**Product**
Passive back assist suit: an unpowered suit worn over work clothes. It supports the waist, reminds the wearer of his posture and helps him rise from a squat.

**Who needs it and why**
- Our customer supplies work aids to care homes, warehouses and farms, where staff lift by hand all shift.
- Its users put the suit on alone, and adjust it while wearing it.

**Volume and maker**
- 5,000 a year.
- Made by a shop for sewn belts and harness. It cuts and sews cloth flat, and one cutting die takes 600 punches at most.

**Wearer (first size)**
- Height 162 to 172 cm, hips 86 to 96 cm, girth below the knee 26 to 34 cm.

**Targets**
- Mass: 750 g at most.
- Rising: at least 7 N·m of help at each hip in a squat (hip 95°, knee 110°).
- Standing: no more than 25 N of pull on each leg.
- Posture: at least 4 N felt at the shoulders when the back bends 30° over the waist. It is a reminder, and need not carry the trunk.
- Waist: at least 100 N of tension on each side, set by hand and released at once.
- Movement: hips from 20° back to 105° forward, knees to 130°. Nothing stiff may press on the thigh.

**Loads and duty**
- Wearers will also bend 105° at the hips with straight knees, with everything set tight.
- A hand may tug a harness strap with 100 N.
- Everything that carries strap pull holds 1.5 times the greatest pull in use.
- It must spring back after every full stoop.

**Environment and care**
- Worn all shift, with sweat; washed by hand.
- The posture part comes off and goes back on with bare hands, for washing or for work that needs only the lift.

**Design reasoning**

**What the wearer's movements ask**

The suit has three jobs: to hold the waist, to cue the back and to help the hips. The hips set the loads. Elastic that passes 105 mm behind the hip joint must pull 67 N a leg to give 7 N·m. The worst case is a 105° bend with straight knees and tight straps, because the knees then give nothing back.

**1. The legs do the lifting, and the back only gets a reminder**

One back spring could do both jobs. Two hips at 7 N·m make 14 N·m, and over the 0.3 m from waist to shoulders that is nearly 50 N on the shoulders. A plastic spring light enough to wear would take a set. A rigid thigh frame would need hinges in line with the hip joints, on a belt that moves with the flesh. So elastic straps run behind the thighs to cuffs under the knees, and a soft leaf spring cues the back.

**2. Two runs of elastic a leg**

- Each strap goes from a socket at the base of the back to a buckle behind the thigh, above the knee, round its bar, and up to a ladder lock on the hip. It runs free on the bar, so both runs pull alike.
- The elastic is 38 mm wide with rubber cores, and pulls 80 N at 100% stretch. A leg has 420 mm of it in its two runs.
- In the squat each run gains 174 mm at the hip and loses 104 mm at the knee. With the tail pulled 40 mm, stretch is (2 × 70 + 40) / 380 = 47%. That gives 2 × 0.47 × 80 = 75 N and 7.9 N·m.
- One run at the same stretch would give 4 N·m, which is too little.
- Standing, stretch is 40 / 380 = 10.5%, for 17 N.
- In the worst bend, with the tail pulled 100 mm, stretch is (2 × 192.4 + 100) / 320 = 152%, for 243 N a leg. I design for 245 N, and order elastic that springs back from 180%.

**3. One band over the socket's bar**

Two separate loops would crowd the bar. Instead the right strap goes over it once and laps the left one by 60 mm, under a 32 × 54 mm box stitch. The fold carries both inner runs, 245 N, and the seam only one of them.

**4. A spring that bends along its whole length**

- The spine is a polypropylene moulding 475 mm high with a 4 mm wall. Two raised rails beside a long opening carry the bending. They stand 7 mm high at the waist and fall toward the head as the moment does, so the neck bends too.
- I estimate 5 to 7 N at the head at 30°, depending on whether the spine bears on the belt's top.
- The estimated stress at the worst notch is 15 to 16 MPa, and the material springs back from 17. That is close. So the corner above each wing has a 5 mm radius, and the band slits end in half ellipses within thickened flanks.
- The neck also has eight 7 mm holes, in the groove between the rails.

**5. A latch that tightens under pull**

The spine must come off by hand, yet both lower shoulder straps pull it upward: 2 × 100 N × cos 35° = 164 N. A cloth pocket would let the foot rock. So the tapered foot slides into an acetal socket, where its own sprung tongue catches with two hooks. They lean back 20°, so a pull draws them in. A thumb presses the tongue to free it.

**6. Waist tension from two small knobs**

- A plain pull strap would need the full 100 N from the hand. A lace that crosses a stretch panel four times needs 25 N.
- Both lace ends wind on a 9 mm hub, so the torque is 2 × 25 N × 4.9 mm = 0.25 N·m before friction, or 19 N at the rim of a 26 mm knob.
- A turn draws the panel in by 15 mm. The wearer hooks the belt with each panel pulled 30 mm longer, and two turns take that back, so the cloth doesn't ruck. Pulling the knob out 2 mm releases it.
- In front, the lace's lower turn runs in a soft loop of 20 mm webbing, because a stiff guide there would sit close above the thigh.
- An outer elastic band, threaded through the spine, adds 20 N at each end.

**7. A belt high at the back and cut away over the thighs**

- The belt is 220 mm high at the back and 150 mm in front. From the flanks on, its lower edge rises along the crease of the hip.
- Four polypropylene stays, 10 × 2 mm, stand at the back only, away from the thighs.
- The back panel is polyester spacer mesh with 584 punched eyes. With two slits for the socket's strap that makes 586 punches, inside the die's 600.

**8. Cuffs to hold under the knee**

Each cuff closes with a 90 × 46 mm hook patch, and a silicone patch grips the shin. That they stay put under a leg's 245 N isn't shown: their slip must be worked out, and tested at 368 N. The tongue folds in the crease of the knee.

**Bought parts**

- Hip buckles with ladder locks, rated 135 N, for one run of 122 N, and ordered to hold 184 N. They open.
- Knee buckles rated 250 N, for both runs, and ordered to hold 368 N. They swivel but don't open. Their 4 mm bars are aluminium 7075, since they see about 245 × (45/4 − 38/8) / 6.3 = 253 MPa, and 380 MPa at 368 N, against a yield of about 500 MPa.
- Lace dials with 0.8 mm laces and guides, a chest buckle, 20 mm ladder locks, press studs and binding. There are no electric cables or hoses.

**Making**

- **Spine and socket:** injection moulded. At 5,000 a year their hooks, ribs and tapers justify two moulds. They ask for 1° of draft, or 0.5° along the socket's slide and on the ribs of the spine's foot, and for openings that the core or a slide can shut off.
- **Shaped cloth, foam, silicone and stays:** die-cut. Left belt panels come off the right ones' dies, from plies laid face down. Outer edges are bound or covered, or the cloth is coated.
- **Webbing, leg elastic and twill tape:** bought at finished width and cut hot to length, so only the ends need sealing.
- **Belt:** panels butt and are sewn flat, with covers over the seams. It takes its curves on the wearer.

**Assembly**

1. Sew gussets, stretch panels and lined wings to the mesh, and cover the seams.
2. Lay in the stays, sew casings and tapes round them, and bind the belt over their ends.
3. Strap on the socket. Sew on dials, guides, lace loops and hip buckles, and thread the laces.
4. Thread the leg straps, join the cuffs and sew the lap.
5. Click in the spine. Thread the harness, and button on the pad and lower straps.
6. Thread the support band.

For washing, the wearer peels off the band's ends, presses the tongue and draws out the spine with its harness.

**Check against the brief**

- **5,000 a year:** moulds, dies and stock widths suit it, but the sewing time of a suit must still be worked out with the shop.
- **Hips 86 to 96 cm:** met. At 96 cm about 80 of the closure's 96 mm still engage, for some 360 N at 0.04 MPa, against 1.5 × (120 + 20) = 210 N from dial and band. At 86 cm the wings lap some 80 mm further than drawn, and nearly the whole patch still lies on loop; up to some 10 mm along its lower edge and less along its upper one miss it, where the wing under it is narrower.
- **Below the knee, 26 to 34 cm:** met over thin trousers; the whole hook patch engages at 34 cm, with 5 mm to spare. Thicker work trousers take about 6 mm for each millimetre of cloth, and have to be tried.
- **Height 162 to 172 cm:** to be tested on wearers.
- **Putting on alone, adjusting while worn:** to be tried by the same wearers, since the leg straps' tails lie behind the hips.
- **Mass, 750 g:** 600 g estimated; to be weighed.
- **Help at each hip, 7 N·m:** to be tested. The stretch gives 7.9 N·m, but elastic gives back less on rising than it takes going down, and the margin is thin. If under 7 / 7.9 = 89% comes back, the tail must be set further: 55 mm gives 2 × 80 × 195 / 365 = 85 N, or 9 N·m.
- **Standing pull, 25 N:** met at the squat's setting, with 17 N. Missed with the tails pulled 100 mm: 2 × 80 × 100 / 320 = 50 N, so the wearer has to slacken them for walking. A movable stop on each outer run, set to a mark for the wearer's height, must end the pull at 55 mm, for 2 × 80 × 55 / 365 = 24 N; its form, which has to fit between the run and the tail, must still be worked out, and the marks and the stop's grip on the elastic have to be tested.
- **Posture cue, 4 N:** 5 to 7 N estimated; to be tested.
- **Waist tension, 100 N:** to be tested, because lace friction isn't counted, and the webbing loops add to it.
- **Movement:** missed at the knee buckles; the rest is to be tested. A thigh touches the belt's soft edge from about 63 to 75°, and in a deep squat that edge must give. Stiff lace guides close above it could press on the thigh, so soft webbing loops turn the lace there. The knee buckles are stiff too, and lie bare behind the thigh. A foam flap on each knee loop must keep them off it; how it is held flat there while the buckle swivels and the knee folds must still be worked out. Wearers have to try both.
- **Strength, 1.5 times:** missed at the socket. The corner of its low window is estimated to give from 305 N, which is 1.24 times the pull. 245 N is a passing peak and a squat pulls 75 N, but a socket that breaks lets go of both legs in mid-bend. That corner must be strengthened until the socket holds 1.5 × 245 = 368 N, whatever the stops are set to; its radius and the walls round it must still be worked out. The buckles are ordered to hold 184 N at the hip and 368 N at the knee. The model below still lacks the stronger corner, the stops on the leg straps and the knee flaps, and can't be released without them. Socket, buckles, seams, latch and spine wings need proof loads.
- **Springing back:** to be tested; the spine has the least in hand, about 1 MPa at its worst notch. Creep and warmth must still be worked out, and if they use that up, the notch needs a larger radius or more width.
- **Removal by hand:** to be tested; about 8 N at the thumb is estimated.
- **Sweat and washing:** to be tested.

design.py (build123d, millimetres) builds the pieces and their assembly, and ends with product, the parts list, where each made piece names the folder of its shop programs. Its other words: bodies: what moves as one, the first standing still; joins: how the copies of a body hold; joints: a tree, each at 0 in the pose drawn; after: joints that move first; holds_by: the pair that keeps a setting, or hand, or load; cables: drawn only; order: each copy with the way it comes from, and how far; show: about six seconds of the product at work; stands: false if it is held, hung or bolted down; mounted: what a wall, door or bench holds; comes_out: pulls right out; flexes: a piece that bends as the hinge; slings: cloth or cord fast to two bodies; bends: pressed aside as the other moves; limbs: a latch, tab or flap that bends as part of its piece; yearly: how many are made in a year; spec: the ratings, loads, sizes and flows of such a product. Part 1 of 3:

FILE: design.py
"""Passive back assist suit: hip belt, removable spine, shoulder harness, two elastic leg straps and knee cuffs, as worn.

The wearer faces +y, and his right is +x. Heights on belt, socket and spine count up from the belt's lower edge at the back,
levels outward from the belt's face. Cloth is drawn as its flat pattern and then draped."""
import math
from collections import namedtuple
from functools import cache
from itertools import pairwise

from build123d import *


# Cloth
TAPE, BINDING, PAD_BINDING = 0.5, 18, 20  # stock fold-over elastic and binding tape
WEB, ELASTIC, HOOK = 1, 1.5, 1  # webbing, woven elastic, hook tape
NARROW, MEDIUM, BROAD, WIDE = 20, 25, 30, 38  # stock webbing widths
PAD_FOAM, PAD_FACE = 4, 0.5
PAD = PAD_FOAM + 2 * PAD_FACE
THREAD_W, THREAD_H, BOX_STITCH, TACK_PITCH = 1.6, 0.5, (16, 24), 8
SEAM_W, SEAM_H = 0.8, 0.3  # a row of lock stitches
PLAY = 0.1  # between cloth and what it runs over
EYE_SLOPE = 30  # at which a loop closes behind its bar
# In a ladder lock the loaded run rises from the lip to the bar, and so presses the tail on the lip's heel; the tail comes down more steeply
LOCK_SLOPE, LOCK_WEDGE, LOCK_EAR = 45, 35, 65  # the run's slope, the angle between run and tail, and the flanks of the bar's ears

# Hip belt, size M
BELT_Z, BELT_Y, BELT_LEAN = 436, -121, 5  # its lower edge at the back; it narrows upward
BELT_PLY, WING_FACE = 2, 1.5  # the wings are loop-faced laminate with a knit lining
BINDING_LAP = (BINDING - BELT_PLY) / 2 - TAPE
PLAN_H = 40  # the height at which the plan holds
BELT_PLAN = ((48, 24, 55), (52, 24, 55), (9, 16, 40), (35, 26, 42), (24, 25, 70), (36, 65, 85))  # flat, turn, radius
# Girth, height. From the flanks on, the lower edge is cut up along the crease of the hip, to 35 above the hip joint over each thigh,
# and the wings close on the abdomen
BELT_TOP = ((0, 220), (45, 218), (98, 207), (151, 195), (232, 190), (293, 194), (370, 214), (455, 230))
BELT_BOTTOM = ((0, 0), (45, -2), (98, -8), (151, 0), (190, 14), (232, 38), (293, 74), (378, 102), (455, 80))
OVERLAP, WING_END_R = 60, 55  # each wing past the middle
MESH_TO = 134.5  # one panel, whose seams with the gussets lie under the outer casings
MESH_HOLE, MESH_WEB = 3.3, 3  # the die that cuts the panel punches its eyes, and leaves no narrower web
# From and to, in the middle and outboard. Under the band, the seams and the socket's strap the cloth stays whole
MESH_FIELDS, MESH_MARGIN, MESH_TAPER = ((8, 158), (3, 147)), 2.5, 1
LOOP_SLIT = (3, BROAD + 2)  # the socket's strap goes through the mesh to the body side
# Casings, seam tapes and seam covers run on under the binding. Each stay ends well short of it, and a seam goes right round the stay
CASING_SPANS = ((-2.5, 214), (-1, 195))  # lower end and length, inner and outer
CASING_SLOPE, CASING_R, FLANGE_X = 45, 1, 10.5  # the tape's flanks beside the stay, their bends, and where each edge lies on the belt
STAY_W, STAY_T, STAY_END = 10, 2, 17  # the casing runs on so far past each tip
POCKET_W, POCKET_END = 21, 6  # the width over the seam, on the flat tape, and from a stay's tip to the tack across its end
# A stretch panel lies between the dial and the front guides. It is drawn relaxed, as it is with the lace wound in: the belt is hooked
# with each panel pulled 30 longer, by 20 N, and the dial draws that back at up to 120 N, so the cloth doesn't ruck
DIAL_S, DIAL_H, DIAL_PATCH_W, DIAL_AIM = 184, 58, 44, 15
GUIDE_S, GUIDE_STRIP_W = 293, 30  # patch and strip lap the panels on both sides of their seams, inside and out
GUIDES = ((GUIDE_S, 108, 1), (DIAL_S, 114, -1), (GUIDE_S, 164, 1))  # girth, height, the side that the lace goes round
# The first lies close over the thigh, and is a soft webbing loop: its fold ahead of the guide's middle, and from there its ends and its tack
LACE_LOOP = (4, 8, 5.5)
CLOSURE, CLOSURE_R = (96, 116), 28  # holds three times the dials' 120 N at the largest girth

# Support band. It is drawn relaxed; the wearer pulls each end 50 further forward, for 20 N
BAND_TOP = ((0, 224), (30, 220), (72, 205), (124, 186), (230, 162), (320, 164))
BAND_BOTTOM = ((0, 150), (45, 149), (124, 128), (230, 108), (320, 111))
BAND_DOWN, BAND_DOWN_R = 336, 25  # past the lace guides it comes down on the wing
BAND_END, BAND_END_R, BAND_HOOK = 375, 22, (44, 33)  # pulled, the ends stay 10 apart on the smallest pelvis, of 860
BAND_LEVELS = {1: (6, 4.6, 4.6, 4.6, 4.6), -1: (13, 6, 4.6, 4.6, 4.6)}  # on the left it rides over the lower strap

# Spine
SPINE_LEVEL, SPINE_WALL, DRAFT = 6.5, 4, 1
ARCH_FROM, HOLLOW, ARCH_FLAT, HUMP = 230, (22, 190), 10, (29, 235)  # angle and radius of each curve
RAIL_RISE, HEAD_RISE, GROOVE = 7, 1, (4.5, 7.5)  # half widths of the groove between the rails, at its floor and its rim
# Bearing on the belt's top, it turns 30 degrees under 7 N at the head, for 2.1 N m: 11 MPa in the rails and 15 at the worst notch,
# where PP springs back from 17. The spine cues the posture, and the leg straps give the lift.
# Length along the arch, half plateau, flank, rise, depth of the groove, and what the flank is thickened by. The rails run on through the neck
# and fall as the moment does, so that the whole length shares the bend; the holes lie in the groove's floor
CROWN = ((0, 8.5, 5, 0, 0, 0), (90, 8.5, 5, 0, 0, 0), (140, 16.5, 9, 6.5, 0, 2), (150, 18, 6.8, RAIL_RISE, 0, 0), (230, 18, 6.8, RAIL_RISE, 0, 0),
         (240, 17, 9, 6.6, 0, 2), (270, 14.5, 9, 5, 1.5, 1.5), (300, 11, 8, 4.5, 2.4, 1.5), (350, 10.5, 6, 3.2, 2, 1), (400, 10.5, 6, 1.8, 1, 0.5),
         (450, 15, 7, HEAD_RISE, 0, 0), (510, 29, 10, HEAD_RISE, 0, 0), (550, 29, 10, HEAD_RISE, 0, 0))
FOOT_TIP, FOOT_HALF, FOOT_TAPER, FOOT_TOP, FOOT_LEAD = 33, 21.5, 8, 98, (33.5, 3, 1)  # the lead-in's start, length and depth
FOOT_RIB, RIB_DEPTH, RIB_X, RIB_INSET = 2.9, 3.5, 14.8, 2.2  # two ribs behind each leg of the foot
# They rise from the tip as a lead-in, run level through the socket, deepen beside the claw's root, and die away
RIB_SPAN, RIB_BELLY, RIB_ENDS = (FOOT_TIP + 1, 39, 72.5, 79, 88), 5.3, (135, 116)
SPINE_TOP, HEAD_R = 508, 9
SPINE_SIDE = ((35, 227), (32.5, 252), (28, 275), (22, 303), (19, 338), (19, 379), (21, 421), (25.5, 456), (28, 490))
WING_END, WING_ANGLE, WING_HALF, WING_BAR, WING_SLIT = (39, 131), 35, (16.5, 12), 6, (NARROW + 2, 5.5)  # passes 20 webbing with its stud
NOTCH_R, SIDE_BAR, SIDE_BAR_R = 5, 34, 10  # above each wing the edge sweeps out into the side bar, under the band
BAND_SLIT, SLIT_ENDS = (18.8, 24.4, 142, 238), (6, 10)  # its ends run out as half ellipses so long, in the thickened flanks
LONG_OPENING, LONG_R, OPENING_R, SLIT_R = ((4, 101), (10, 143), (10, 265), (4.6, 297)), 4, 3, 1.6
HOLE_D, HOLE_FIRST, HOLE_PITCH, HOLES = 7, 309, 13.6, 8
TAB_WINDOW = ((5.5, 416), (11.5, 436), (11.5, 470))
HEAD_SLIT = ((15.5, 488), (19.5, 499))
CLAW_ROOT, CLAW_CATCH, CLAW_TIP, CLAW_STEM, CLAW_HALF, CLAW_SLIT = 82, 58, 40, 10.2, 11.4, 1.6
CLAW_RELIEF = (2.8, 4)  # width and length of the half ellipse in which each slit ends
CLAW_NECK, NECK_SPAN = 8.4, (61, 70)  # under the socket's bridge the tongue narrows, and leaves a shoulder for each hook
CLAW_WALL, CLAW_HEAD, CLAW_TOE = 2, 3.5, 1.4  # the tongue's thickness at its root, its hooks and its tip
CLAW_RISE, CLAW_RAMP, CLAW_HOOK = 2.4, 11, 20  # the hooks catch 2 deep, and lean back, so that a pull draws them in
CLAW_FREE, CLAW_PRESS = 6, 6.5  # degrees until it lets go, and until it meets its stop

# Socket
SOCKET_TOP, SOCKET_BACK, SOCKET_FRONT, SOCKET_WALL = 72, 1.1, 13.6, 3
FOOT_PLAY, FOOT_GAP, SLIDE_DRAFT, MOUTH_LEAD = 0.3, 0.15, 0.5, (2, 0.7)  # play a side, at the foot's edges and faces
SOCKET_WINDOW, SOCKET_PEEP = (41, 60), (33.5, 36)
SOCKET_RELIEF = 13  # half the room behind the claw's tip
STOP_SPAN, STOP_HALF, STOP_FACE = (55, 67), 7, 4.2  # a land takes the thumb, and bars a foot that comes the wrong way round
SOCKET_FLOOR, SOCKET_APRON, SOCKET_WEB = 2.2, 25, 1.5
GATE_ROOM = (9, SPINE_WALL, 0.8)  # a pocket in the floor takes the stub of the spine's gate, so that the foot seats beside it
SOCKET_FOOT, SOCKET_BAR_H, SOCKET_SLOT = 8, 16.5, 54  # for 38 elastic, folded over the bar at a slant
SOCKET_BAR, SOCKET_BAR_DEPTH = 4.5, 10.5  # the bar is deeper along the pull
EAR_SLOT, EAR_BAR, EAR_BAR_H, EAR_FROM, EAR_TO = 3, 3.6, 7, 35, 68.5  # for 30 webbing

# Back pad and harness
PAD_FROM, PAD_TO, PAD_R, PAD_TUCK_R = 204, 516, 14, 120  # along the arch
PAD_SIDE = ((42.5, PAD_FROM), (42, 230), (38, 268), (32.5, 318), (31, 368), (33.5, 425), (39, 490), (38, PAD_TO))
PAD_SNAP_H, PAD_TAB_END = 451, 13
SNAP_D, SNAP_GAP, SNAP_HOLE, SNAP_POST_D = 12.5, 4.2, 3.2, 10
YOKE_ANGLE, YOKE_RUN, YOKE_LAP = 32, 138, 22
STRIP_LAP = 1.5 * MEDIUM  # the strip on each pad runs on under the shoulder strap, and one box stitch holds both
SHOULDER_W, SHOULDER_NOSE, SHOULDER_R = 33, (23, 24), (8, 40)  # width; tip and length of each tapered end, and the radii at both
SHOULDER_PLAN = (234, 53, 49, 100)  # in the flat: straight to the chest strap, the turn toward the armpit, its radius, straight again
UPPER_BACK = {1: ((62, -71, 1018), 0, 30), -1: ((62, -92, 1018), 15, 29)}  # a point, yaw and lean of the slope on which a pad begins
SHOULDER_FOLDS = {1: ((32, 42, 42, 14), (116, 28, 47, -10), (148, 63, 42, 9), (255, 14, 28, -29)),  # along the pad, angle, radius, skew
                  -1: ((27, 32, 41, 7), (95, 66, 37, 32), (170, 40, 38, -35), (250, 8, 42, -38))}
ARMPIT_R, STRIP_TACK, CHEST_SEAM = {1: 28, -1: 50}, 82, 222  # the last fold; along the pad, the tack on the shoulder and the chest strap
LOCK_TAB, LOCK_CLEAR = 39, 6  # from the ladder lock's bar to the ends of its tab, and to the pad
FLANK = (((129, -63, 725), 54, -3), ((146, 5, 830), 92, -4))  # the chest's side under the lower strap
FLANK_R, LOCK_Z, LOCK_BAR, LOCK_SPAN, LOCK_LIP = 30, 868, 3, 10, (9, 17)  # the ladder locks lie under the arms
WING_SNAP, LOWER_TILT, LOWER_LEVEL, LOWER_TAIL = 14, {1: 12, -1: 0}, {1: 14, -1: 9}, 70
LOWER_VEER, WING_LOOP, WING_LAP = {1: -1.2, -1: 1.2}, 86, 1.5 * NARROW
CHEST_Y, CHEST_Z, CHEST_BARS, CHEST_TAIL = 106, 1018, (24, 22), 62
SMALL_TAB, LARGE_TAB, TAB_HEM = 42, 58, (2.5, 4)  # its seam lies so far from the edge, and its tack from the end

# Round buckles
RING_D, BUTTON_D, BUCKLE_T, BUCKLE_W, BUCKLE_SLOT, SWIVEL = 36, 22, 6, 47, 42, 25  # for 38 webbing
BUCKLE_BAR, BUCKLE_BAR_Y, BUCKLE_BAR_Z = 5.6, 23, 3
# A knee buckle doesn't open: a plain disc, flush in a narrow rim, and an open slot before each of its two slim bars
KNEE_RIM, KNEE_DISC, KNEE_NECK, KNEE_SEAT = 38, 27, 24, 4.5
KNEE_BAR_D, KNEE_BAR_Y, KNEE_EYE, KNEE_CHEEK = 4, 27, 8, 2.5  # it carries both runs of a leg, so its bars are of metal, in eyes of the cheeks
KNEE_SLOTS, KNEE_SILLS = (42.5, 40), ((20.3, 20.3), (16.5, 20.5))  # upper and lower slot: width, and its edge at the cheeks and in the middle
KNEE_WINDOWS = (((19, 10.5), (20.3, 18), (11, 18)), ((18.6, 8.6), (19.2, 14.2), (13.4, 15.8)))
LADDER_LIP, LADDER_LIP_TOP, LADDER_APRON = (41, 48), 8, (30, 1.2)  # the apron's end and thickness
LADDER_BAR, LADDER_DEPTH = 4.5, 6.5  # the bar is deeper along the pull
HIP_BUCKLE, HIP_TAB_TOP, HIP_TAB_SLOPE, HIP_TACK = (100, 45), 93, 45, 86

# Leg straps and cuffs. The elastic has rubber cores, pulls 80 N at 100% stretch, and springs back from 180%. A leg has 420 of it in two runs,
# which pass 105 behind the hip joint and 54 behind the knee. With the tail pulled 40, a squat of 95 and 110 degrees stretches it 47%,
# for 75 N and 7.9 N m a leg; 105 degrees with straight knees stretch it 112%, for 180 N, and with the tail pulled 100, 152%, for 243 N.
# The elastic is drawn relaxed, and the wearer preloads it by its tail
LEG_PULL = 245
SEAT_DROP, SEAT_BEND, SEAT_SKEW, SEAT_R = 77, 19, -42, 24  # where the strap turns over the buttock, under the hip buckle's middle
OUTER_RUN, KNEE_FOLD, KNEE_SKEW, LEG_TAIL = 147, 180, 12.9, 162
# The right strap goes once over the socket's bar and runs on behind the left one, in line with it. One box stitch across their whole width
# makes a single band of them, whose fold carries the pull of both legs; the seam carries one run, in shear
LAP_FROM, LEG_LAP, LEG_STITCH = 20, 60, (32, 54)
INNER_RUN, INNER_BEND, INNER_R = 84, 10, 60  # clear of the outer run, it rises over the buttock
KNEE_SWIVEL, CUFF_TILT = -6, 19
CUFF_PLY, CUFF_NECK, CUFF_OFFSET, KNEE_LOOP, KNEE_TACKS = 2, 19, 8, 37, (10, 21, 32)
CUFF_TONGUE = 13  # the neck runs on inside the knee loop, so that all three tacks go through it
CUFF_FOLD = 72  # under the neck, in the crease of the knee, the tongue folds on the band; the binding's two runs meet there
CUFF_PLAN = ((20, 64, 31), (10, 46, 50), (14, 70, 45))  # flat, turn, radius
CUFF_TOP = ((18.5, 0), (19, 18), (24, 43), (36, 64), (54, 80), (85, 92), (140, 96))  # girth, depth under the neck
CUFF_BOTTOM = ((12, 146), (45, 150), (90, 159), (140, 161))
CUFF_ENDS, CUFF_END_R, CUFF_HOOK = (245, 240), 28, (90, 46)  # the whole hook tape lies on the inner end at the largest girth
GRIP, GRIP_S = (80, 30), 165  # on the front of the shin

# Movement, from walking to a stoop and a full squat
BACK_RANGE, HIP_RANGE, KNEE_RANGE, SPINE_DRAW = (0, 30), (-20, 105), (0, 130), 120  # back and hips together lean the trunk 60
HIP_JOINT = (85, 0, 500)  # the wearer's own, 395 above his knee: the elastics pass behind it and are stretched

# Lace dial, inside
KNOB_D, KNOB_TOP, KNOB_RIBS = 26, 13.2, 20
DIAL_FLANGE, DIAL_CUP, DIAL_BORE, DIAL_POST, POST_TOP = 32, 22, 18.4, 5, 10.8
SPOOL_D, SPOOL_HUB, SPOOL_Z, RATCHET_Z, RATCHET_TEETH, DIAL_PULL = 17.2, 9, (1.1, 5.9), (6.2, 8.2), 24, 2
LACE_D, LACE_LEVEL, GUIDE_L, GUIDE_CORE = 0.8, 2, 32, 10


def sin(angle):
    return math.sin(math.radians(angle))


def cos(angle):
    return math.cos(math.radians(angle))


def tan(angle):
    return math.tan(math.radians(angle))


def frame(origin, ahead, out):
    """A place with its y ahead and its z out."""
    return Plane(origin, x_dir=Vector(ahead).cross(Vector(out)), z_dir=out).location


def facet(point, yaw, lean):
    """A place on the wearer that faces yaw from straight back toward his right, and leans in at the top."""
    return Pos(point) * Rot(0, 0, yaw) * Rot(90 - lean, 0, 0)


def left(place):
    """The same place on the wearer's other side."""
    p = Plane(place)
    return frame(*((-v.X, v.Y, v.Z) for v in (p.origin, p.y_dir, p.z_dir)))


def pair(place):
    return [place, left(place)]


def within(place, point):
    return (place.inverse() * Pos(point)).position


def other_side(half):
    return [(-x, y) for x, y in reversed(half)]


def both_sides(half):
    return [*half, *other_side(half)]


Bend = namedtuple("Bend", "line angle radius before")
Cutting = namedtuple("Cutting", "pattern drape low thick mirrored")
Reeving = namedtuple("Reeving", "heel run tail eye rise fall ahead high")


def reeving(lip, bar_d, thick):
    """A strap's way through a ladder lock whose lip begins there. The heel of the lip is rounded by the strap's thickness.
    Gives the heel's centre; the radii of run and tail about it, and of the eye; the straights to the bar and back; and the bar's place."""
    tail, eye = 1.5 * thick, (bar_d + thick) / 2 + PLAY
    run = tail + thick + PLAY
    rise = (tail + eye + (eye - run) * cos(LOCK_WEDGE)) / sin(LOCK_WEDGE)
    fall = rise * cos(LOCK_WEDGE) + (eye - run) * sin(LOCK_WEDGE)
    ahead, high, _ = (Pos(0, run) * Rot(0, 0, LOCK_SLOPE) * Pos(rise, eye - run)).position
    return Reeving(lip + thick, run, tail, eye, rise, fall, ahead, high)


class Drape:
    """How a flat pattern lies when it is worn: flat panels joined by round bends, walked out arm by arm from its home."""

    def __init__(self, home, heading=0):
        self.home, self.arms, self.ends = home, [], []
        self.arm(heading)

    def arm(self, heading):
        self.lie = Location()
        self.arms.append([])
        self.ends.append(Rot(0, 0, heading))
        return self

    @property
    def here(self):
        return self.home * self.lie * self.ends[-1]

    def on(self, length):
        self.ends[-1] *= Pos(0, length)
        return self

    @staticmethod
    def rolled(bend, arc):
        """The lie of the cloth so far into a bend."""
        up = math.copysign(bend.radius, bend.angle)
        return bend.before * bend.line * Pos(0, 0, up) * Rot(math.degrees(arc / up), 0, 0) * Pos(0, -arc, -up) * bend.line.inverse()

    @staticmethod
    def arc(bend):
        return bend.radius * math.radians(abs(bend.angle))

    def fold(self, angle, radius, skew=0):
        """Bends here, outward if the angle is positive."""
        bend = Bend(self.ends[-1] * Rot(0, 0, skew), angle, radius, self.lie)
        self.arms[-1].append(bend)
        self.lie = self.rolled(bend, self.arc(bend))
        return self.on(self.arc(bend) / cos(skew))

    def loop(self, way, radius, gap, skew=0, slope=EYE_SLOPE, ease=2.5):
        """Goes round a bar and comes back to lie gap from itself."""
        drop = radius * (1 + cos(slope)) - ease * (1 - cos(slope)) - gap
        return self.fold(way * (180 + slope), radius, skew).on(drop / sin(slope) / cos(skew)).fold(-way * slope, ease, skew)

    def locked(self, way):
        """From under the heel of a ladder lock's lip: up to the bar, round it, and down to turn in between the lip and the loaded run."""
        self.fold(LOCK_SLOPE, way.run).on(way.rise).fold(180 + LOCK_WEDGE, way.eye)
        return self.on(way.fall).fold(-LOCK_SLOPE - LOCK_WEDGE, way.tail)

    def onto(self, place, radius, level=0):
        """Runs on until it can bend into the plane of that place; or, as a layer at that level, along cloth that does so."""
        plane = Plane(self.here.inverse() * place * Pos(0, 0, level))
        out = plane.z_dir * math.copysign(1, plane.z_dir.Z)
        skew = math.degrees(math.atan(-out.X / out.Y))
        angle = math.degrees(math.atan2(-out.Y / cos(skew), out.Z))
        radius -= level * math.copysign(1, angle)
        return self.on(plane.origin.dot(out) / out.Y - radius * tan(abs(angle) / 2) / cos(skew)).fold(angle, radius, skew)

    def up_to(self, place):
        """Runs on to the x axis of that place."""
        here = Plane(place.inverse() * self.here)
        return self.on(-here.origin.Y / here.y_dir.Y)

    def flat(self, place):
        """Where a place on the present panel lies in the pattern."""
        return (self.home * self.lie).inverse() * place

    def seat(self, spot):
        """Where a place in the pattern lies when worn."""
        lie = Location()
        for arm in self.arms:
            for bend in arm:
                past = within(bend.line, spot.position).Y
                if past <= 0:
                    break
                lie = self.rolled(bend, min(past, self.arc(bend)))
        return self.home * lie * spot

    def panels(self, pattern):
        """The pattern in parts: (faces, lie) where it is flat, and (faces, bend, from, to) where it is bent."""
        def parted(faces, bend, past):
            knife = Plane(bend.line * Pos(0, past) * Rot(-90, 0, 0))
            halves = [half for face in faces for half in face.split(knife, Keep.BOTH) if half]
            halves = [f for half in halves for f in (half if isinstance(half, list) else half.faces())]
            return ([f for f in halves if (knife.to_local_coords(f.center()).Z > 0) == beyond] for beyond in (False, True))

        base, flats, rounds = pattern.faces(), [], []
        for arm in filter(None, self.arms):
            base, rest = parted(base, arm[0], 0)
            for bend, following in zip(arm, [*arm[1:], None]):
                steps = math.ceil(abs(bend.angle) / 110)
                for start, end in pairwise(self.arc(bend) * k / steps for k in range(steps + 1)):
                    zone, rest = parted(rest, bend, end)
                    rounds.append((zone, bend, start, end))
                zone, rest = parted(rest, following, 0) if following else (rest, [])
                flats.append((zone, self.rolled(bend, self.arc(bend))))
        return [(base, Location()), *flats], rounds


def curled(face, bend, start, end, low, thick):
    """A part of a pattern that lies in a bend: a tube's wall, cut square to its surface."""
    up, middle = math.copysign(bend.radius, bend.angle), (start + end) / 2
    inner, outer = sorted(abs(up - level) for level in (low, low + thick))
    face = face.moved(bend.line.inverse())

    def seen_from_axis(wire, depth):
        edges = []
        for edge in wire.order_edges():
            run = edge @ 1 - edge @ 0
            steps = 1 if edge.geom_type == GeomType.LINE and min(abs(run.X), abs(run.Y)) < 1e-6 else 12
            flat = [edge @ (k / steps) for k in range(steps + 1)]
            points = [(p.X, depth * math.tan((p.Y - middle) / bend.radius), -math.copysign(depth, up)) for p in flat]
            edges.append(Edge.make_line(*points) if steps == 1 else Edge.make_spline(points, parameters=list(range(steps + 1))))
        return Wire(edges)

    box = face.bounding_box()
    end_plane = Plane((box.min.X - 1, 0, 0), x_dir=(0, 0, up), z_dir=(1, 0, 0))
    wall = Solid.make_cylinder(outer, box.size.X + 2, end_plane) - Solid.make_cylinder(inner, box.size.X + 2, end_plane)
    outline, *holes = [Solid.make_loft([seen_from_axis(wire, depth) for depth in (inner / 2, outer * 1.1)], True)
                       for wire in (face.outer_wire(), *face.inner_wires())]
    part = (wall & outline).cut(*holes) if holes else wall & outline
    return [s.moved(bend.before * bend.line * Pos(0, 0, up) * Rot(math.degrees(middle / up), 0, 0)) for s in part.solids()]


def cloth_parts(pattern, drape, low, thick):
    flats, rounds = drape.panels(pattern)
    return ([Solid.extrude(face.moved(lie * Pos(0, 0, low)), Plane(lie).z_dir * thick) for faces, lie in flats for face in faces]
            + [solid for faces, *bend in rounds for face in faces for solid in curled(face, *bend, low, thick)])


def draped(pattern, drape, low, thick):
    """The pattern cut from cloth so thick, and laid along the drape with its underside at level low."""
    with BuildPart() as cloth:
        add(cloth_parts(pattern, drape, low, thick))
    cloth.part.cutting = Cutting(pattern, drape, low, thick, False)
    return cloth.part


def cut_flat(pattern, thick):
    return draped(pattern, Drape(Location()), 0, thick)


def mirrored(piece):
    with BuildPart() as other:
        add(piece)
        mirror(about=Plane.YZ, mode=Mode.REPLACE)
    if hasattr(piece, "cutting"):
        other.part.cutting = piece.cutting._replace(mirrored=True)
    return other.part


def inset(pattern, amount):
    with BuildSketch() as smaller:
        add(pattern)
        offset(amount=-amount)
    with BuildSketch() as faired:
        with BuildLine():
            for edge in smaller.edges():
                if edge.geom_type == GeomType.OFFSET:
                    steps = 4 + int(edge.length / 6)
                    Spline(*(edge @ (k / steps) for k in range(steps + 1)), tangents=(edge % 0, edge % 1))
                else:
                    add(edge)
        make_face()
    return faired.sketch


def border(pattern, lap):
    with BuildSketch() as rim:
        add(inset(pattern, -TAPE))
        add(inset(pattern, lap), mode=Mode.SUBTRACT)
    return rim.sketch


def binding(pattern, drape, low, thick, width=BINDING):
    """Tape folded round the edge of a panel."""
    with BuildPart() as tape:
        add(draped(border(pattern, (width - thick) / 2 - TAPE), drape, low - TAPE, thick + 2 * TAPE))
        add(draped(pattern, drape, low, thick), mode=Mode.SUBTRACT)
    return tape.part


def strap(drape, width, thick, corners=(0, 0), holes=(), ends=None):
    """Straight webbing between the ends of the drape's two arms, or between two other places; each end is square, or has a corner radius."""
    ends = ends or drape.ends
    with BuildSketch() as pattern:
        with Locations(Pos((ends[0].position + ends[1].position) / 2) * Rot(ends[0].orientation)):
            Rectangle(width, (ends[0].position - ends[1].position).length)
        for end, radius in zip(ends, corners):
            if radius:
                fillet(pattern.vertices().sort_by_distance(end.position)[:2], radius)
        for hole in holes:
            with Locations(hole):
                Circle(SNAP_HOLE / 2, mode=Mode.SUBTRACT)
    return draped(pattern.sketch, drape, -thick / 2, thick)


def walked(plan, start):
    """The middle of each flat of a plan that starts at the back and goes round the right side to the front: x, y, yaw, girth."""
    x, y, yaw, girth, middles = 0, start, 0, 0, []
    for flat, turn, radius in plan:
        half = flat / 2 * bool(middles)
        middles.append((x + half * cos(yaw), y + half * sin(yaw), yaw, girth + half))
        x += flat * cos(yaw) + radius * (sin(yaw + turn) - sin(yaw))
        y += flat * sin(yaw) + radius * (cos(yaw) - cos(yaw + turn))
        yaw, girth = yaw + turn, girth + flat + radius * math.radians(turn)
    return [*middles, (0, y, yaw, girth + x)]


# How the belt lies: the right wing closes over the left
BACK = facet((0, BELT_Y, BELT_Z), 0, BELT_LEAN)
_, PLAN_Y, PLAN_Z = (BACK * Pos(0, PLAN_H)).position
BELT_FLATS = walked(BELT_PLAN, PLAN_Y)
FACETS = [facet((x, y, PLAN_Z), yaw, BELT_LEAN) * Pos(0, -PLAN_H) for x, y, yaw, _ in BELT_FLATS]
HALF_GIRTH = BELT_FLATS[-1][3]
SIDES = (1, -1)


def sided(place, side):
    return place if side > 0 else left(place)


def round_hips(drape, side, levels):
    """Leads an arm round the belt's facets at these levels; gives the place of each in the pattern."""
    places = [Location()]
    for place, level, (_, _, radius) in zip(FACETS[1:], levels, BELT_PLAN):
        place = sided(place * Pos(0, 0, level), side)
        places.append(drape.onto(place, radius + level).flat(place))
    return places


BELT = Drape(BACK, -90)
BELT_PANELS = round_hips(BELT, 1, [0] * 6)
UNDERLAP = -BELT_PLY - HOOK - PLAY
round_hips(BELT.arm(90), -1, [0] * 5 + [UNDERLAP])


def girth(s, h, panels=BELT_PANELS, side=1):
    """The place in a pattern that lies s round the hips from the spine, at height h."""
    panel, flat = min(zip(panels, BELT_FLATS), key=lambda pair: abs(pair[1][3] - s))
    return panel * Pos(side * (s - flat[3]), h)


def on_belt(s, h, level, side=1):
    return BELT.seat(sided(girth(s, h), side)) * Pos(0, 0, level)


def ruling(k):
    """The place in the belt's pattern of a stay's middle. It stands in the middle of a bend."""
    bend, (low, length) = BELT.arms[0][k], CASING_SPANS[k]
    line = bend.line * Pos(0, Drape.arc(bend) / 2) * Rot(0, 0, 90)
    return line * Pos(0, within(line, girth(BELT_FLATS[k][3], low).position).Y + length / 2)


RULINGS = [ruling(k) for k in (0, 1)]
CASINGS = [BELT.seat(place) for place in RULINGS]
STAY_BEND = BELT.arms[0][0]  # the bends under all four stays are alike

# The support band lies on the spine's side bars, under its rails, and hooks on in front
SPINE_FACE = SPINE_LEVEL + SPINE_WALL
BAND_LEVEL = SPINE_FACE + PLAY + TAPE
BAND = Drape(BACK * Pos(0, 0, BAND_LEVEL), -90)


def band_arm(side):
    panels, level = round_hips(BAND, side, BAND_LEVELS[side]), HOOK + PLAY
    BAND.onto(on_belt(BAND_DOWN, PLAN_H, level, side), BAND_DOWN_R)
    level += UNDERLAP * (side < 0)
    front = sided(FACETS[-1] * Pos(0, 0, level), side)
    return [*panels, BAND.onto(front, BELT_PLAN[-1][2] + level).flat(front)]


BAND_PANELS = {1: band_arm(1)}
BAND.arm(90).on(BAND_SLIT[0] + 1).fold(10, 20).onto(BACK * Pos(0, 0, BAND_LEVEL + 2.6), 20)
BAND_PANELS[-1] = band_arm(-1)

# The spine's underside, on which the back pad lies
ARCH = Drape(BACK * Pos(0, 0, SPINE_LEVEL)).on(ARCH_FROM).fold(*HOLLOW).on(ARCH_FLAT).fold(-HUMP[0], HUMP[1])
PAD_LEVEL = -PLAY - TAPE
PAD_LIE = Drape(BACK * Pos(0, 0, -BELT_PLY - 2 * TAPE - PLAY))  # the pad's lower end tucks into the belt
PAD_LIE.onto(ARCH.seat(ARCH.arms[0][1].line) * Pos(0, 0, PAD_LEVEL), PAD_TUCK_R).onto(ARCH.here * Pos(0, 0, PAD_LEVEL), HUMP[1])


def on_head(h, level):
    """A place on the straight head of the spine."""
    return Drape(ARCH.here * Pos(0, 0, level)).up_to(BACK * Pos(0, h)).here


def pad_tab_lie():
    """Sewn to the pad, up through the head slit, down over the bar and buttoned to itself in the window."""
    under, over = PAD_LEVEL + WEB / 2, HEAD_RISE + SPINE_WALL + PLAY + WEB / 2
    tab = Drape(on_head(PAD_SNAP_H, under)).up_to(BACK * Pos(0, HEAD_SLIT[0][1] - 1)).fold(180, (over - under) / 2)
    tab.up_to(BACK * Pos(0, TAB_WINDOW[-1][1] - 1)).fold(12, 4).onto(tab.home * Pos(0, 0, SNAP_GAP + WEB), 4).up_to(tab.home)
    snap = tab.ends[0]
    return tab.on(PAD_TAB_END).arm(180).on(PAD_TAB_END), [Location(), snap]


PAD_TAB, PAD_TAB_HOLES = pad_tab_lie()


def yoke_lie():
    """One strap for both shoulders, folded round the head's bar. Gives its ends too, each drawn for the right side."""
    radius = (SPINE_WALL + WEB) / 2 + 2 * PLAY
    start = on_head(HEAD_SLIT[1][1] + 1, HEAD_RISE + SPINE_WALL / 2 - radius) * Pos(math.pi * radius * tan(YOKE_ANGLE) / 2, 0)
    yoke = Drape(start, -YOKE_ANGLE).onto(facet(*UPPER_BACK[1]), 40)
    right_end = yoke.on(YOKE_RUN - yoke.ends[0].position.length).here
    fold = yoke.arm(180 - YOKE_ANGLE).fold(180, radius, YOKE_ANGLE).ends[1].position.length
    yoke.onto(left(facet(*UPPER_BACK[-1])), 40)
    left_end = yoke.on(fold + YOKE_RUN - yoke.ends[1].position.length).here
    return yoke, {1: right_end, -1: left(left_end * Rot(0, 180, 0))}


YOKE, YOKE_ENDS = yoke_lie()
WING = Pos(*WING_END, SPINE_LEVEL + SPINE_WALL / 2) * Rot(0, 0, -WING_ANGLE)
LOCK_R, WING_EYE = (LOCK_BAR + WEB) / 2 + PLAY, (SNAP_GAP + WEB) / 2
LOCK_WAY = reeving(LOCK_LIP[0], LOCK_BAR, WEB)


def lower_start(side, level):
    """From the spine's wing round the chest's side, as a layer at that level. Drawn for the right side."""
    home = BACK * WING * Pos(0, -WING_BAR / 2) * Rot(LOWER_TILT[side], 0, 0) * Rot(0, 0, LOWER_VEER[side]) * Pos(0, 0, WING_EYE + WEB + level)
    lower = Drape(home).onto(FACETS[1] * Pos(0, 0, LOWER_LEVEL[side]), 14, level)
    for place in FLANK:
        lower.onto(facet(*place) * Pos(0, 0, WEB), FLANK_R, level)
    return lower


def wing_loop_lie(side):
    """Round the wing's bar and buttoned to itself."""
    loop = lower_start(side, -WEB)
    snap = loop.arm(180).on(WING_BAR / 2 - 1).fold(-180, WING_EYE).on(WING_BAR / 2 - 1 + WING_SNAP).ends[1]
    return loop.on(NARROW / 2 - 2), [Pos(0, WING_SNAP), snap]


def lower_lie(side):
    """The strap that is sewn onto the loop: through the ladder lock, to its tail."""
    lower = lower_start(side, 0)
    lock = lower.up_to(facet((0, 0, LOCK_Z), 0, 0)).here
    lower.on(-LOCK_WAY.heel).locked(LOCK_WAY).up_to(lock * Pos(0, -LOCK_LIP[1] - 2))
    return lower, lock, lower.fold(-16, 8).on(LOWER_TAIL - 12).here


WING_LOOPS, WING_HOLES = ({side: v for side, v in zip(SIDES, pair)} for pair in zip(*map(wing_loop_lie, SIDES)))
LOWER, LOCKS, LOWER_TAILS = ({side: v for side, v in zip(SIDES, pair)} for pair in zip(*map(lower_lie, SIDES)))


LOCK_EYE = LOCKS[1] * Pos(0, LOCK_SPAN) * Rot(0, 0, 180)
SHOULDER_CURVE = SHOULDER_PLAN[2] * math.radians(SHOULDER_PLAN[1])
SHOULDER_LENGTH = SHOULDER_PLAN[0] + SHOULDER_CURVE + SHOULDER_PLAN[3]


def on_shoulder(s):
    """The place in a pad's pattern that lies s along its middle."""
    straight, _, radius, _ = SHOULDER_PLAN
    past = max(s - straight, 0)
    arc = min(past, SHOULDER_CURVE)
    return Pos(radius, s - past) * Rot(0, 0, -math.degrees(arc / radius)) * Pos(-radius, past - arc)


def shoulder_lie(side):
    """The webbing on a pad: over the shoulder, and round the armpit to the ladder lock. Drawn for the right side."""
    pad = Drape(YOKE_ENDS[side] * Pos(0, -YOKE_LAP, -WEB))
    for s, angle, radius, skew in SHOULDER_FOLDS[side]:
        pad.ends[0] = on_shoulder(s)
        pad.fold(-angle, radius, skew)
    pad.ends[0] = on_shoulder(SHOULDER_LENGTH)
    return pad.onto(LOCK_EYE, ARMPIT_R[side])


SHOULDERS = {side: shoulder_lie(side) for side in SIDES}
CHEST = frame((0, CHEST_Y, CHEST_Z), (1, 0, 0), (0, 1, 0))


def chest_lie(side, bar, tail):
    """From the plug's ladder lock or the catch's bar to the strip on a pad. Drawn for the right side."""
    seam = SHOULDERS[side].seat(on_shoulder(CHEST_SEAM)) * Pos(0, 0, WEB)
    chest = Drape(CHEST * Pos(0, bar)).onto(seam, 40).up_to(seam * Pos(NARROW / 2 - 2, 0) * Rot(0, 0, 90)).arm(180)
    return (chest.locked(LOCK_WAY) if side > 0 else chest.loop(1, LOCK_R, WEB + PLAY)).on(tail)


CHEST_STRAPS = {1: chest_lie(1, CHEST_BARS[0] + LOCK_WAY.heel, CHEST_TAIL), -1: chest_lie(-1, CHEST_BARS[1], 16)}

# Legs
LOOP_R, KNEE_LOOP_R = ((d + WEB) / 2 + PLAY for d in (BUCKLE_BAR, KNEE_BAR_D))
HIP_BUCKLE_LEVEL = WEB / 2 + LOOP_R - BUCKLE_BAR_Z
HIP_RING = on_belt(*HIP_BUCKLE, HIP_BUCKLE_LEVEL)
HIP_BUTTON = HIP_RING * Rot(0, 0, 180)
LADDER_Z, LADDER_WAY = 0.5, reeving(LADDER_LIP[0], LADDER_BAR, ELASTIC)
LADDER_AXIS = (LADDER_WAY.heel - LADDER_WAY.ahead, LADDER_Z + LADDER_WAY.high)
SOCKET_MID = (SOCKET_BACK + SOCKET_FRONT) / 2


def leg_lie(side):
    """From the hip buckle down to the knee buckle and up to the socket, where the right strap goes over the bar and the left one ends short of it.
    Drawn for the right leg. Gives the knee buckle and the tail's end too."""
    leg = Drape(HIP_BUTTON * Pos(0, LADDER_WAY.heel, LADDER_Z)).on(SEAT_DROP - LADDER_WAY.heel).fold(-SEAT_BEND, SEAT_R, SEAT_SKEW).on(OUTER_RUN)
    outer_run = leg.here
    fold = leg.fold(-KNEE_FOLD, (KNEE_BAR_D + ELASTIC) / 2 + PLAY, KNEE_SKEW).arms[0][-1]
    tip = leg.seat(fold.line * Pos(Drape.arc(fold) / 2 * tan(KNEE_SKEW), Drape.arc(fold) / 2))
    knee = tip * Pos(0, 0, -fold.radius) * Rot(90, 0, 0) * Rot(0, 0, 180) * Pos(0, -KNEE_BAR_Y, -BUCKLE_BAR_Z)
    buttock = leg.on(INNER_RUN).fold(-INNER_BEND, INNER_R).here
    radius = (SOCKET_BAR + ELASTIC) / 2 + PLAY
    bar = BACK * Pos(0, SOCKET_BAR_H, SOCKET_MID + (radius if side > 0 else ELASTIC - radius))
    leg.onto(bar, SEAT_R).up_to(bar)
    if side > 0:
        leg.fold(180, radius, -math.degrees(math.asin(Plane(bar.inverse() * leg.here).y_dir.X)))
        end = leg.ends[0] * Pos(0, LAP_FROM + LEG_LAP)
        leg.onto(left(buttock * Pos(0, 0, ELASTIC)), SEAT_R - ELASTIC).ends[0] = end
    else:
        leg.on(-LAP_FROM)
    leg.arm(180).locked(LADDER_WAY).onto(outer_run * Pos(0, 0, ELASTIC + PLAY), SEAT_R + ELASTIC)
    return leg.on(LEG_TAIL - leg.ends[1].position.length), knee, leg.here


LEG, KNEE_BUTTON, LEG_TAIL_END = leg_lie(1)
KNEE_RING = KNEE_BUTTON * Rot(0, 0, 180 + KNEE_SWIVEL)
KNEE_BAR = KNEE_RING * Pos(0, KNEE_BAR_Y, BUCKLE_BAR_Z) * Rot(CUFF_TILT, 0, 0) * Rot(0, 0, 180)


def cuff_lie():
    cuff = Drape(KNEE_BAR * Pos(0, -CUFF_NECK, KNEE_LOOP_R - WEB / 2 - TAPE), 90)
    shin = cuff.home * Pos(CUFF_OFFSET, 0)  # it stands outboard of the tongue
    faces = {side: [shin * Pos(side * x, 0, -y) * Rot(0, side * yaw, 0) for x, y, yaw, _ in walked(CUFF_PLAN, 0)] for side in (1, -1)}
    first, second, third = (radius for _, _, radius in CUFF_PLAN)
    for side, over in ((-1, 0), (1, CUFF_PLY + HOOK + PLAY)):
        (cuff if side < 0 else cuff.arm(-90)).onto(faces[side][1], first + side * CUFF_OFFSET / tan(CUFF_PLAN[0][1] / 2))
        for face, radius in zip([*faces[side][2:], faces[-side][2]], (second, third, third)):
            cuff.onto(face * Pos(0, 0, over), radius + over)
    return cuff


CUFF = cuff_lie()
KNEE_CREASE = CUFF.home * Pos(CUFF_OFFSET, -CUFF_FOLD, -CUFF_PLY / 2)


# Spine

def crown_at(s):
    """Half plateau, flank, rise, groove and thickening of the spine's section, s along the arch."""
    a, b = next((a, b) for a, b in pairwise(CROWN) if s <= b[0])
    t = (s - a[0]) / (b[0] - a[0])
    return [u + (v - u) * t * t * (3 - 2 * t) for u, v in zip(a[1:], b[1:])]


def blend(a, b):
    """An S from a to b that is level at both ends."""
    third = Vector((b.X - a.X) / 3, 0, 0)
    return Edge.make_bezier(a, a + third, b - third, b)


@cache
def beyond_spine(level):
    """All that lies outside the crowned, arched face that is level above the spine's underside."""
    sections = []
    for s in range(0, CROWN[-1][0] + 1, 10):
        place = Plane(BACK.inverse() * ARCH.seat(Pos(0, s)))
        plateau, flank, rise, groove, web = crown_at(s)
        plateau += web * (level / SPINE_WALL - 0.5)
        half = [(GROOVE[0], rise - groove), (GROOVE[1], rise), (plateau, rise), (plateau + flank, 0), (100, 0)]
        face = [Vector(x, place.origin.Y, place.origin.Z + (level + z) / place.z_dir.Z) for x, z in both_sides(half[::-1])]
        edges = [blend(a, b) if k % 2 else Edge.make_line(a, b) for k, (a, b) in enumerate(pairwise(face))]
        lid = [face[-1], *(Vector(p.X, p.Y, 120) for p in (face[-1], face[0])), face[0]]
        sections.append(Wire([*edges, *(Edge.make_line(a, b) for a, b in pairwise(lid))]))
    return Solid.make_loft(sections)


def drafted(sketch_at, low, high):
    """A wall from level low to high that widens outward by the draft; sketch_at gives its outline, grown by so much."""
    with BuildPart() as wall:
        loft([Pos(0, 0, z) * sketch_at((z - SPINE_FACE) * tan(DRAFT)) for z in (low, high)], ruled=True)
    return wall.part


def foot_side(h, more=0):
    """Half the width of the spine's foot at height h, and more. The socket's pocket follows the same line."""
    return FOOT_HALF + (h - FOOT_TIP) * tan(FOOT_TAPER) + more


def spine_outline(grow):
    foot = [(foot_side(h, grow), h) for h in (FOOT_TIP - grow, FOOT_TOP)]
    tip, notch = (tuple((WING * Pos(x, grow)).position)[:2] for x in (WING_HALF[0] + grow, grow - WING_HALF[1]))
    shoulder = (SIDE_BAR + grow, notch[1] + (SIDE_BAR + grow - notch[0]) / tan(WING_ANGLE))
    side = [(x + grow, h) for x, h in SPINE_SIDE]
    top = SPINE_TOP + grow
    with BuildSketch() as outline:
        with BuildLine():
            Polyline((0, foot[0][1]), *foot, tip, notch, shoulder)
            bar = Line(shoulder, side[0])
            Spline(*side, tangents=(bar % 1, (0, 1)))
            Line(side[-1], (side[-1][0], top - HEAD_R))
            RadiusArc((side[-1][0], top - HEAD_R), (side[-1][0] - HEAD_R, top), -HEAD_R)
            Line((side[-1][0] - HEAD_R, top), (0, top))
            mirror(about=Plane.YZ)
        make_face()
        for corner, radius in ((foot[0], 2), (foot[1], 12), (tip, 2.5), (notch, NOTCH_R - grow), (shoulder, SIDE_BAR_R + grow)):
            for x in (1, -1):
                fillet(outline.vertices().sort_by_distance((x * corner[0], corner[1]))[0], radius)
    return outline.sketch


def opening(corners, radius):
    """An outline with round corners, for drafted(): the wall round it grows into it."""
    def sketch_at(grow):
        with BuildSketch() as sketch:
            Polygon(*corners, align=None)
            offset(amount=-grow, kind=Kind.INTERSECTION)
            fillet(sketch.vertices(), radius - grow)
        return sketch.sketch
    return sketch_at


def band_slit(side):
    """A slit with elliptical ends, for drafted()."""
    x0, x1, h0, h1 = BAND_SLIT

    def sketch_at(grow):
        half, centres = (x1 - x0) / 2 - grow, (h0 + SLIT_ENDS[0], h1 - SLIT_ENDS[1])
        with BuildSketch() as slit, Locations((side * (x0 + x1) / 2, 0)):
            with Locations((0, sum(centres) / 2)):
                Rectangle(2 * half, centres[1] - centres[0])
            for h, reach in zip(centres, SLIT_ENDS):
                with Locations((0, h)):
                    Ellipse(reach - grow, half, rotation=90)
        return slit.sketch
    return sketch_at


def wing_slit(side):
    """For drafted(). Its inner end lies along the spine and is well rounded, so that it is no notch in the path of the bending."""
    length, width = WING_SLIT
    corners = ((width * tan(WING_ANGLE) - length / 2 - 1, width), (length / 2, width), (length / 2, 0), (-length / 2 - 1, 0))
    corners = [(side * p.X, p.Y) for p in ((WING * Pos(x, -WING_BAR - y)).position for x, y in corners)]

    def sketch_at(grow):
        with BuildSketch() as slit:
            Polygon(*corners[::side], align=None)
            offset(amount=-grow, kind=Kind.INTERSECTION)
            for corner, radius in zip(corners, (NOTCH_R, SLIT_R, SLIT_R, SLIT_R)):
                fillet(slit.vertices().sort_by_distance(corner)[0], radius - grow)
        return slit.sketch
    return sketch_at


@cache
def spine_blank():
    """The spine's outline with all its openings, deep enough for the whole arch."""
    low, high = -2, 56
    with BuildPart() as blank:
        add(drafted(spine_outline, low, high))
        for corners, radius in ((LONG_OPENING, LONG_R), (TAB_WINDOW, OPENING_R), (HEAD_SLIT, OPENING_R)):
            add(drafted(opening(both_sides(corners), radius), low, high), mode=Mode.SUBTRACT)
        add([drafted(slit(side), low, high) for slit in (wing_slit, band_slit) for side in SIDES], mode=Mode.SUBTRACT)
        with Locations(*((0, HOLE_FIRST + k * HOLE_PITCH, SPINE_LEVEL + HEAD_RISE + 20) for k in range(HOLES))):
            Cone(HOLE_D / 2 + 30 * tan(DRAFT), HOLE_D / 2 - 30 * tan(DRAFT), 60, mode=Mode.SUBTRACT)
        add(claw_room(), mode=Mode.SUBTRACT)
    return blank.part


def claw_slit(grow):
    """The U that frees the tongue, for drafted()."""
    width, length = CLAW_RELIEF
    root = CLAW_STEM + CLAW_SLIT - width / 2
    tongue = [(root - width / 2, CLAW_ROOT), (CLAW_STEM, NECK_SPAN[1] + length), (CLAW_STEM, NECK_SPAN[1]), (CLAW_NECK, NECK_SPAN[0]),
              (CLAW_NECK, CLAW_CATCH + grow), (CLAW_HALF, CLAW_CATCH + grow), (CLAW_STEM, CLAW_TIP - grow)]
    legs = [(CLAW_STEM, CLAW_ROOT), (CLAW_STEM, NECK_SPAN[0] + 1 - grow), (CLAW_HALF, NECK_SPAN[0] - 1 - grow), (CLAW_STEM, CLAW_TIP - CLAW_SLIT + grow)]
    with BuildSketch() as slit:
        with BuildLine():
            Polyline((0, tongue[-1][1]), *((x + grow, h) for x, h in tongue[::-1]))
            EllipticalCenterArc((root, CLAW_ROOT), length - grow, width / 2 - grow, start_angle=-90, arc_size=180, rotation=90)
            Polyline(*((x + CLAW_SLIT - grow, h) for x, h in legs), (0, legs[-1][1]))
            mirror(about=Plane.YZ)
        make_face()
        fillet(slit.vertices().group_by(Axis.Y)[0].filter_by(lambda v: abs(v.X) > 1), SLIT_R - grow)
    return slit.sketch


def claw_room():
    """The slit round the tongue, and the hollow behind it: thin at the root, where a thumb bends it, and thick at the hooks."""
    walls = ((CLAW_TIP - CLAW_SLIT / 2, CLAW_TOE), (CLAW_CATCH - 1.5, CLAW_HEAD), (NECK_SPAN[0] + 1, CLAW_HEAD), (NECK_SPAN[1] - 1, CLAW_WALL),
             (CLAW_ROOT - 1, CLAW_WALL), (CLAW_ROOT + 7, SPINE_WALL + 0.5))
    with BuildPart() as room:
        add(drafted(claw_slit, SPINE_LEVEL - 1, SPINE_FACE + 1))
        with BuildSketch(Plane.YZ):
            Polygon((walls[0][0], 0), (walls[-1][0], 0), *((h, SPINE_FACE - wall) for h, wall in walls[::-1]), align=None)
        extrude(amount=CLAW_HALF + 0.1, both=True)
    return room.part


def claw_head():
    """The claw's raised pad, with a horn on each shoulder; the core forms the hooks through the slit."""
    horn = [(CLAW_HALF - 0.2, NECK_SPAN[0] - 1), (CLAW_NECK + 0.2, NECK_SPAN[0] - 1), (CLAW_NECK + 0.2, CLAW_CATCH - 0.5)]
    with BuildPart() as head:
        for rise in (-0.5, CLAW_RISE):
            with BuildSketch(Plane.XY.offset(SPINE_FACE + rise)):
                Polygon(*both_sides([(CLAW_STEM - 0.2, CLAW_TIP + 1), (CLAW_HALF - 0.2, CLAW_CATCH - 0.5), *horn]), align=None)
                offset(amount=-rise * tan(DRAFT), kind=Kind.INTERSECTION)
        loft(ruled=True)
    return head.part

def claw_pad():
    """The raised end of the tongue: a ramp below, and above it the two hooks."""
    low, high = SPINE_FACE - 1, SPINE_FACE + CLAW_RISE + 1
    hook = [(CLAW_CATCH + 0.3 + (z - SPINE_FACE) * tan(CLAW_HOOK), z) for z in (low, high)]
    ramp = [(CLAW_TIP + 1.5 + (z - SPINE_FACE) * CLAW_RAMP / CLAW_RISE, z) for z in (high, low)]
    with BuildPart() as pad:
        add(claw_head())
        with BuildSketch(Plane.YZ):
            Polygon(*hook, *ramp, align=None)
        extrude(amount=CLAW_HALF, both=True, mode=Mode.INTERSECT)
    return pad.part


def foot_rib(x_at, end):
    """A rib whose middle lies x_at a height, and which has died away in the spine's wall at end."""
    start, full, mouth, belly, fade = RIB_SPAN
    crest, deepest, root = SPINE_LEVEL - RIB_DEPTH, SPINE_LEVEL - RIB_BELLY, SPINE_FACE + RAIL_RISE
    line, last = [(x_at(h), h) for h in (start, end)], SPINE_LEVEL + 0.2 + crown_at(end)[2] * (x_at(end) < crown_at(end)[0])
    with BuildPart() as rib:
        with BuildSketch(Plane.XY.offset(deepest)):
            Polygon(*((x + FOOT_RIB / 2, h) for x, h in line), *((x - FOOT_RIB / 2, h) for x, h in line[::-1]), align=None)
        extrude(amount=root - deepest, taper=-SLIDE_DRAFT)
        with BuildSketch(Plane.YZ):
            Polygon((start, SPINE_LEVEL + 0.2), (full, crest), (mouth, crest), (belly, deepest), (fade, deepest), (end, last), (end, root), (start, root),
                    align=None)
        extrude(amount=2 * FOOT_HALF, mode=Mode.INTERSECT)
    return rib.part


def foot_ribs():
    """They stiffen the legs beside the tongue, so that the claw stays caught while the spine bends."""
    with BuildPart() as ribs:
        add([foot_rib(lambda h: RIB_X, RIB_ENDS[0]), foot_rib(lambda h: foot_side(h, -RIB_INSET), RIB_ENDS[1])])
        mirror(about=Plane.YZ)
        add(beyond_spine(0.5), mode=Mode.SUBTRACT)
    return ribs.part


def foot_lead(reach=FOOT_HALF + 2):
    """What the lead-in takes off the outer face of the foot's tip, out to reach."""
    start, length, depth = FOOT_LEAD
    with BuildPart() as lead:
        with BuildSketch(Plane.YZ):
            Polygon((0, SPINE_FACE - depth), (start, SPINE_FACE - depth), (start + 2 * length, SPINE_FACE + depth), (0, SPINE_FACE + depth), align=None)
        extrude(amount=reach, both=True)
    return lead.part


def make_spine():
    with BuildPart() as spine:
        add(spine_blank())
        add(beyond_spine(0), mode=Mode.INTERSECT)
        add(beyond_spine(SPINE_WALL), mode=Mode.SUBTRACT)
        add(foot_lead(), mode=Mode.SUBTRACT)
        add(foot_ribs())
        add(claw_pad())
    return spine.part


# Socket

EAR_H, EAR_REACH = (EAR_FROM + EAR_TO) / 2, FOOT_PLAY + SOCKET_WALL + EAR_SLOT + EAR_BAR
EAR = Pos(foot_side(EAR_H, EAR_REACH - EAR_BAR / 2), EAR_H) * Rot(0, 0, -FOOT_TAPER)


def socket_pocket(top=SOCKET_TOP + 1):
    """The room for the spine's foot with its ribs and its gate: drafted, flared at the mouth, and parted at the back by the land."""
    length, flare = MOUTH_LEAD
    with BuildPart() as pocket:
        for h, more in ((FOOT_TIP - PLAY, 0), (SOCKET_TOP - length, 0), (SOCKET_TOP, flare), (top, flare)):
            with BuildSketch(Plane.XZ.offset(-h)), Locations((0, SPINE_FACE - (SPINE_WALL + RIB_DEPTH) / 2)):
                Rectangle(2 * foot_side(h, FOOT_PLAY + more), SPINE_WALL + RIB_DEPTH + 2 * (FOOT_GAP + more + (h - FOOT_TIP) * tan(SLIDE_DRAFT)))
        loft(ruled=True)
        with BuildSketch(Plane.XZ.offset(-STOP_SPAN[1])), Locations((0, STOP_FACE)):
            Rectangle(2 * STOP_HALF, STOP_FACE, align=(Align.CENTER, Align.MAX))
        extrude(amount=STOP_SPAN[1] - FOOT_TIP + 1, taper=-SLIDE_DRAFT, mode=Mode.SUBTRACT)
        with BuildSketch(Plane.XZ.offset(PLAY - FOOT_TIP)), Locations((0, SPINE_FACE - SPINE_WALL / 2 - FOOT_GAP)):
            RectangleRounded(*GATE_ROOM[:2], 1)
        extrude(amount=GATE_ROOM[2], taper=DRAFT)
    return pocket.part


def make_socket():
    floor, (sill, lip) = FOOT_TIP - SOCKET_FLOOR, SOCKET_WINDOW
    cheek = ((SOCKET_SLOT / 2 + SOCKET_WALL, SOCKET_FOOT), (foot_side(floor, EAR_REACH), floor))
    with BuildPart() as socket:
        with BuildSketch(Plane.XY.offset(SOCKET_MID)) as body:
            Polygon(*both_sides([*cheek, (foot_side(SOCKET_TOP, EAR_REACH), SOCKET_TOP)]), align=None)
            fillet(body.vertices().group_by(Axis.Y)[-1], SOCKET_WALL)
            fillet(body.vertices().group_by(Axis.Y)[0], SOCKET_WALL / 2)
            Polygon(*both_sides([(x - SOCKET_WALL, h) for x, h in cheek]), align=None, mode=Mode.SUBTRACT)
            with Locations(*(place * Pos(-side * (EAR_BAR + EAR_SLOT) / 2, 0) for side, place in ((1, EAR), (-1, left(EAR))))):
                RectangleRounded(EAR_SLOT, EAR_TO - EAR_FROM, 1, mode=Mode.SUBTRACT)
        extrude(amount=(SOCKET_FRONT - SOCKET_BACK) / 2, both=True, taper=DRAFT)
        with BuildSketch(Plane.XY.offset(SOCKET_BACK + EAR_BAR_H)), Locations(EAR, left(EAR)):  # the side bars lie low
            Rectangle(EAR_BAR + 2, EAR_TO - EAR_FROM - 1)
        extrude(amount=SOCKET_FRONT, taper=-DRAFT, mode=Mode.SUBTRACT)
        with BuildSketch(Plane.YZ), Locations((SOCKET_BAR_H - (SOCKET_BAR_DEPTH - SOCKET_BAR) / 2, SOCKET_MID)):
            SlotOverall(SOCKET_BAR_DEPTH, SOCKET_BAR)
        extrude(amount=(SOCKET_SLOT + SOCKET_WALL) / 2, both=True)
        with BuildSketch(Plane.XY.offset(SOCKET_MID)), Locations((0, (SOCKET_APRON + floor + 1) / 2)):
            Rectangle(SOCKET_SLOT + 2 * SOCKET_WALL, floor + 1 - SOCKET_APRON)
        extrude(amount=SOCKET_WEB, taper=DRAFT)
        add(socket_pocket(), mode=Mode.SUBTRACT)
        with BuildSketch(Plane.XY.offset(SOCKET_MID)) as windows:
            for span, margin in ((SOCKET_WINDOW, 1), (SOCKET_PEEP, 4)):
                Polygon(*both_sides([(foot_side(h, -margin), h) for h in span]), align=None)
            fillet(windows.vertices(), 1.2)
        extrude(amount=SOCKET_FRONT, taper=-DRAFT, mode=Mode.SUBTRACT)
        with BuildSketch(Plane.YZ):  # the bridge's edge is bevelled to the hooks
            Polygon((sill + 1, SPINE_FACE), (lip - 0.1, SPINE_FACE), (lip - 0.1 + SOCKET_FRONT * tan(CLAW_HOOK), SPINE_FACE + SOCKET_FRONT), align=None)
        extrude(amount=SOCKET_RELIEF, both=True, mode=Mode.SUBTRACT)
        with BuildSketch(Plane.XY.offset(SOCKET_MID)):  # room behind the claw's tip
            Polygon(*both_sides([(SOCKET_RELIEF, CLAW_TIP - 2), (SOCKET_RELIEF, STOP_SPAN[0])]), align=None)
        extrude(amount=-SOCKET_FRONT, taper=-DRAFT, mode=Mode.SUBTRACT)
    return socket.part


def socket_loop_lie():
    """One strap behind the socket: up through each slot, over the side bar, down through the mesh, and on behind the casing,
    whose two tacks hold it. Gives the place of the right slit too."""
    bend, reach = 1.5, (EAR_BAR + WEB) / 2 + 2 * PLAY
    rise = SOCKET_BACK + EAR_BAR_H + PLAY - 2 * bend
    fall = rise + WEB / 2 - INSIDE
    loop = Drape(BACK * Pos(0, EAR_H - rise * tan(FOOT_TAPER), WEB / 2), -90)
    for side in (1, -1):
        skew = -side * FOOT_TAPER
        (loop if side > 0 else loop.arm(90)).up_to(BACK * sided(EAR * Pos(-reach - bend, 0) * Rot(0, 0, -90), side))
        for run, angle in ((0, 90), (rise, -90), (2 * (reach - bend), -90), (fall, 90)):
            loop.on(run / cos(skew)).fold(angle, bend, skew)
        loop.onto(sided(FACETS[1], side) * Pos(0, 0, INSIDE), BELT_PLAN[0][2] + INSIDE).on(2)
    through = within(BACK * EAR, loop.seat(loop.arms[0][3].line).position)
    return loop, EAR * Pos(through.X, through.Y)


INSIDE = -BELT_PLY - TAPE - WEB / 2  # the level of webbing on the body side of the belt
SOCKET_LOOP, SOCKET_SLIT = socket_loop_lie()


def make_socket_loop():
    return strap(SOCKET_LOOP, BROAD, WEB)


# Hip belt

@cache
def belt_half():
    """The right half of the belt in the flat, from the spine to the round end of its wing."""
    top, bottom = ([girth(s, h).position for s, h in edge] for edge in (BELT_TOP, BELT_BOTTOM))
    end = [girth(HALF_GIRTH + OVERLAP, edge[-1][1]).position for edge in (BELT_TOP, BELT_BOTTOM)]
    level = Plane(BELT_PANELS[-1]).x_dir
    with BuildSketch() as half:
        with BuildLine():
            Spline(*top, tangents=((1, 0), level))
            Polyline(top[-1], *end, bottom[-1])
            Spline(*bottom, tangents=((1, 0), level))
            Line(top[0], bottom[0])
        make_face()
        fillet([half.vertices().sort_by_distance(corner)[0] for corner in end], WING_END_R)
    return half.sketch


def whole(half):
    with BuildSketch() as pattern:
        add(half)
        mirror(about=Plane.YZ)
    return pattern.sketch


def belt_part(start, end, side):
    """The belt's pattern between two girths."""
    with BuildSketch() as pattern:
        add(belt_half())
        add(girth_zone(start, end), mode=Mode.INTERSECT)
        if side < 0:
            mirror(about=Plane.YZ, mode=Mode.REPLACE)
    return pattern.sketch


def girth_zone(start, end):
    with BuildSketch() as zone:
        Polygon(*(girth(s, h).position for s, h in ((start, -50), (end, -50), (end, 300), (start, 300))), align=None)
    return zone.sketch


def stay_zone(k, width):
    with BuildSketch() as zone, Locations(RULINGS[k]):
        Rectangle(width, 2 * CASING_SPANS[k][1])
    return zone.sketch
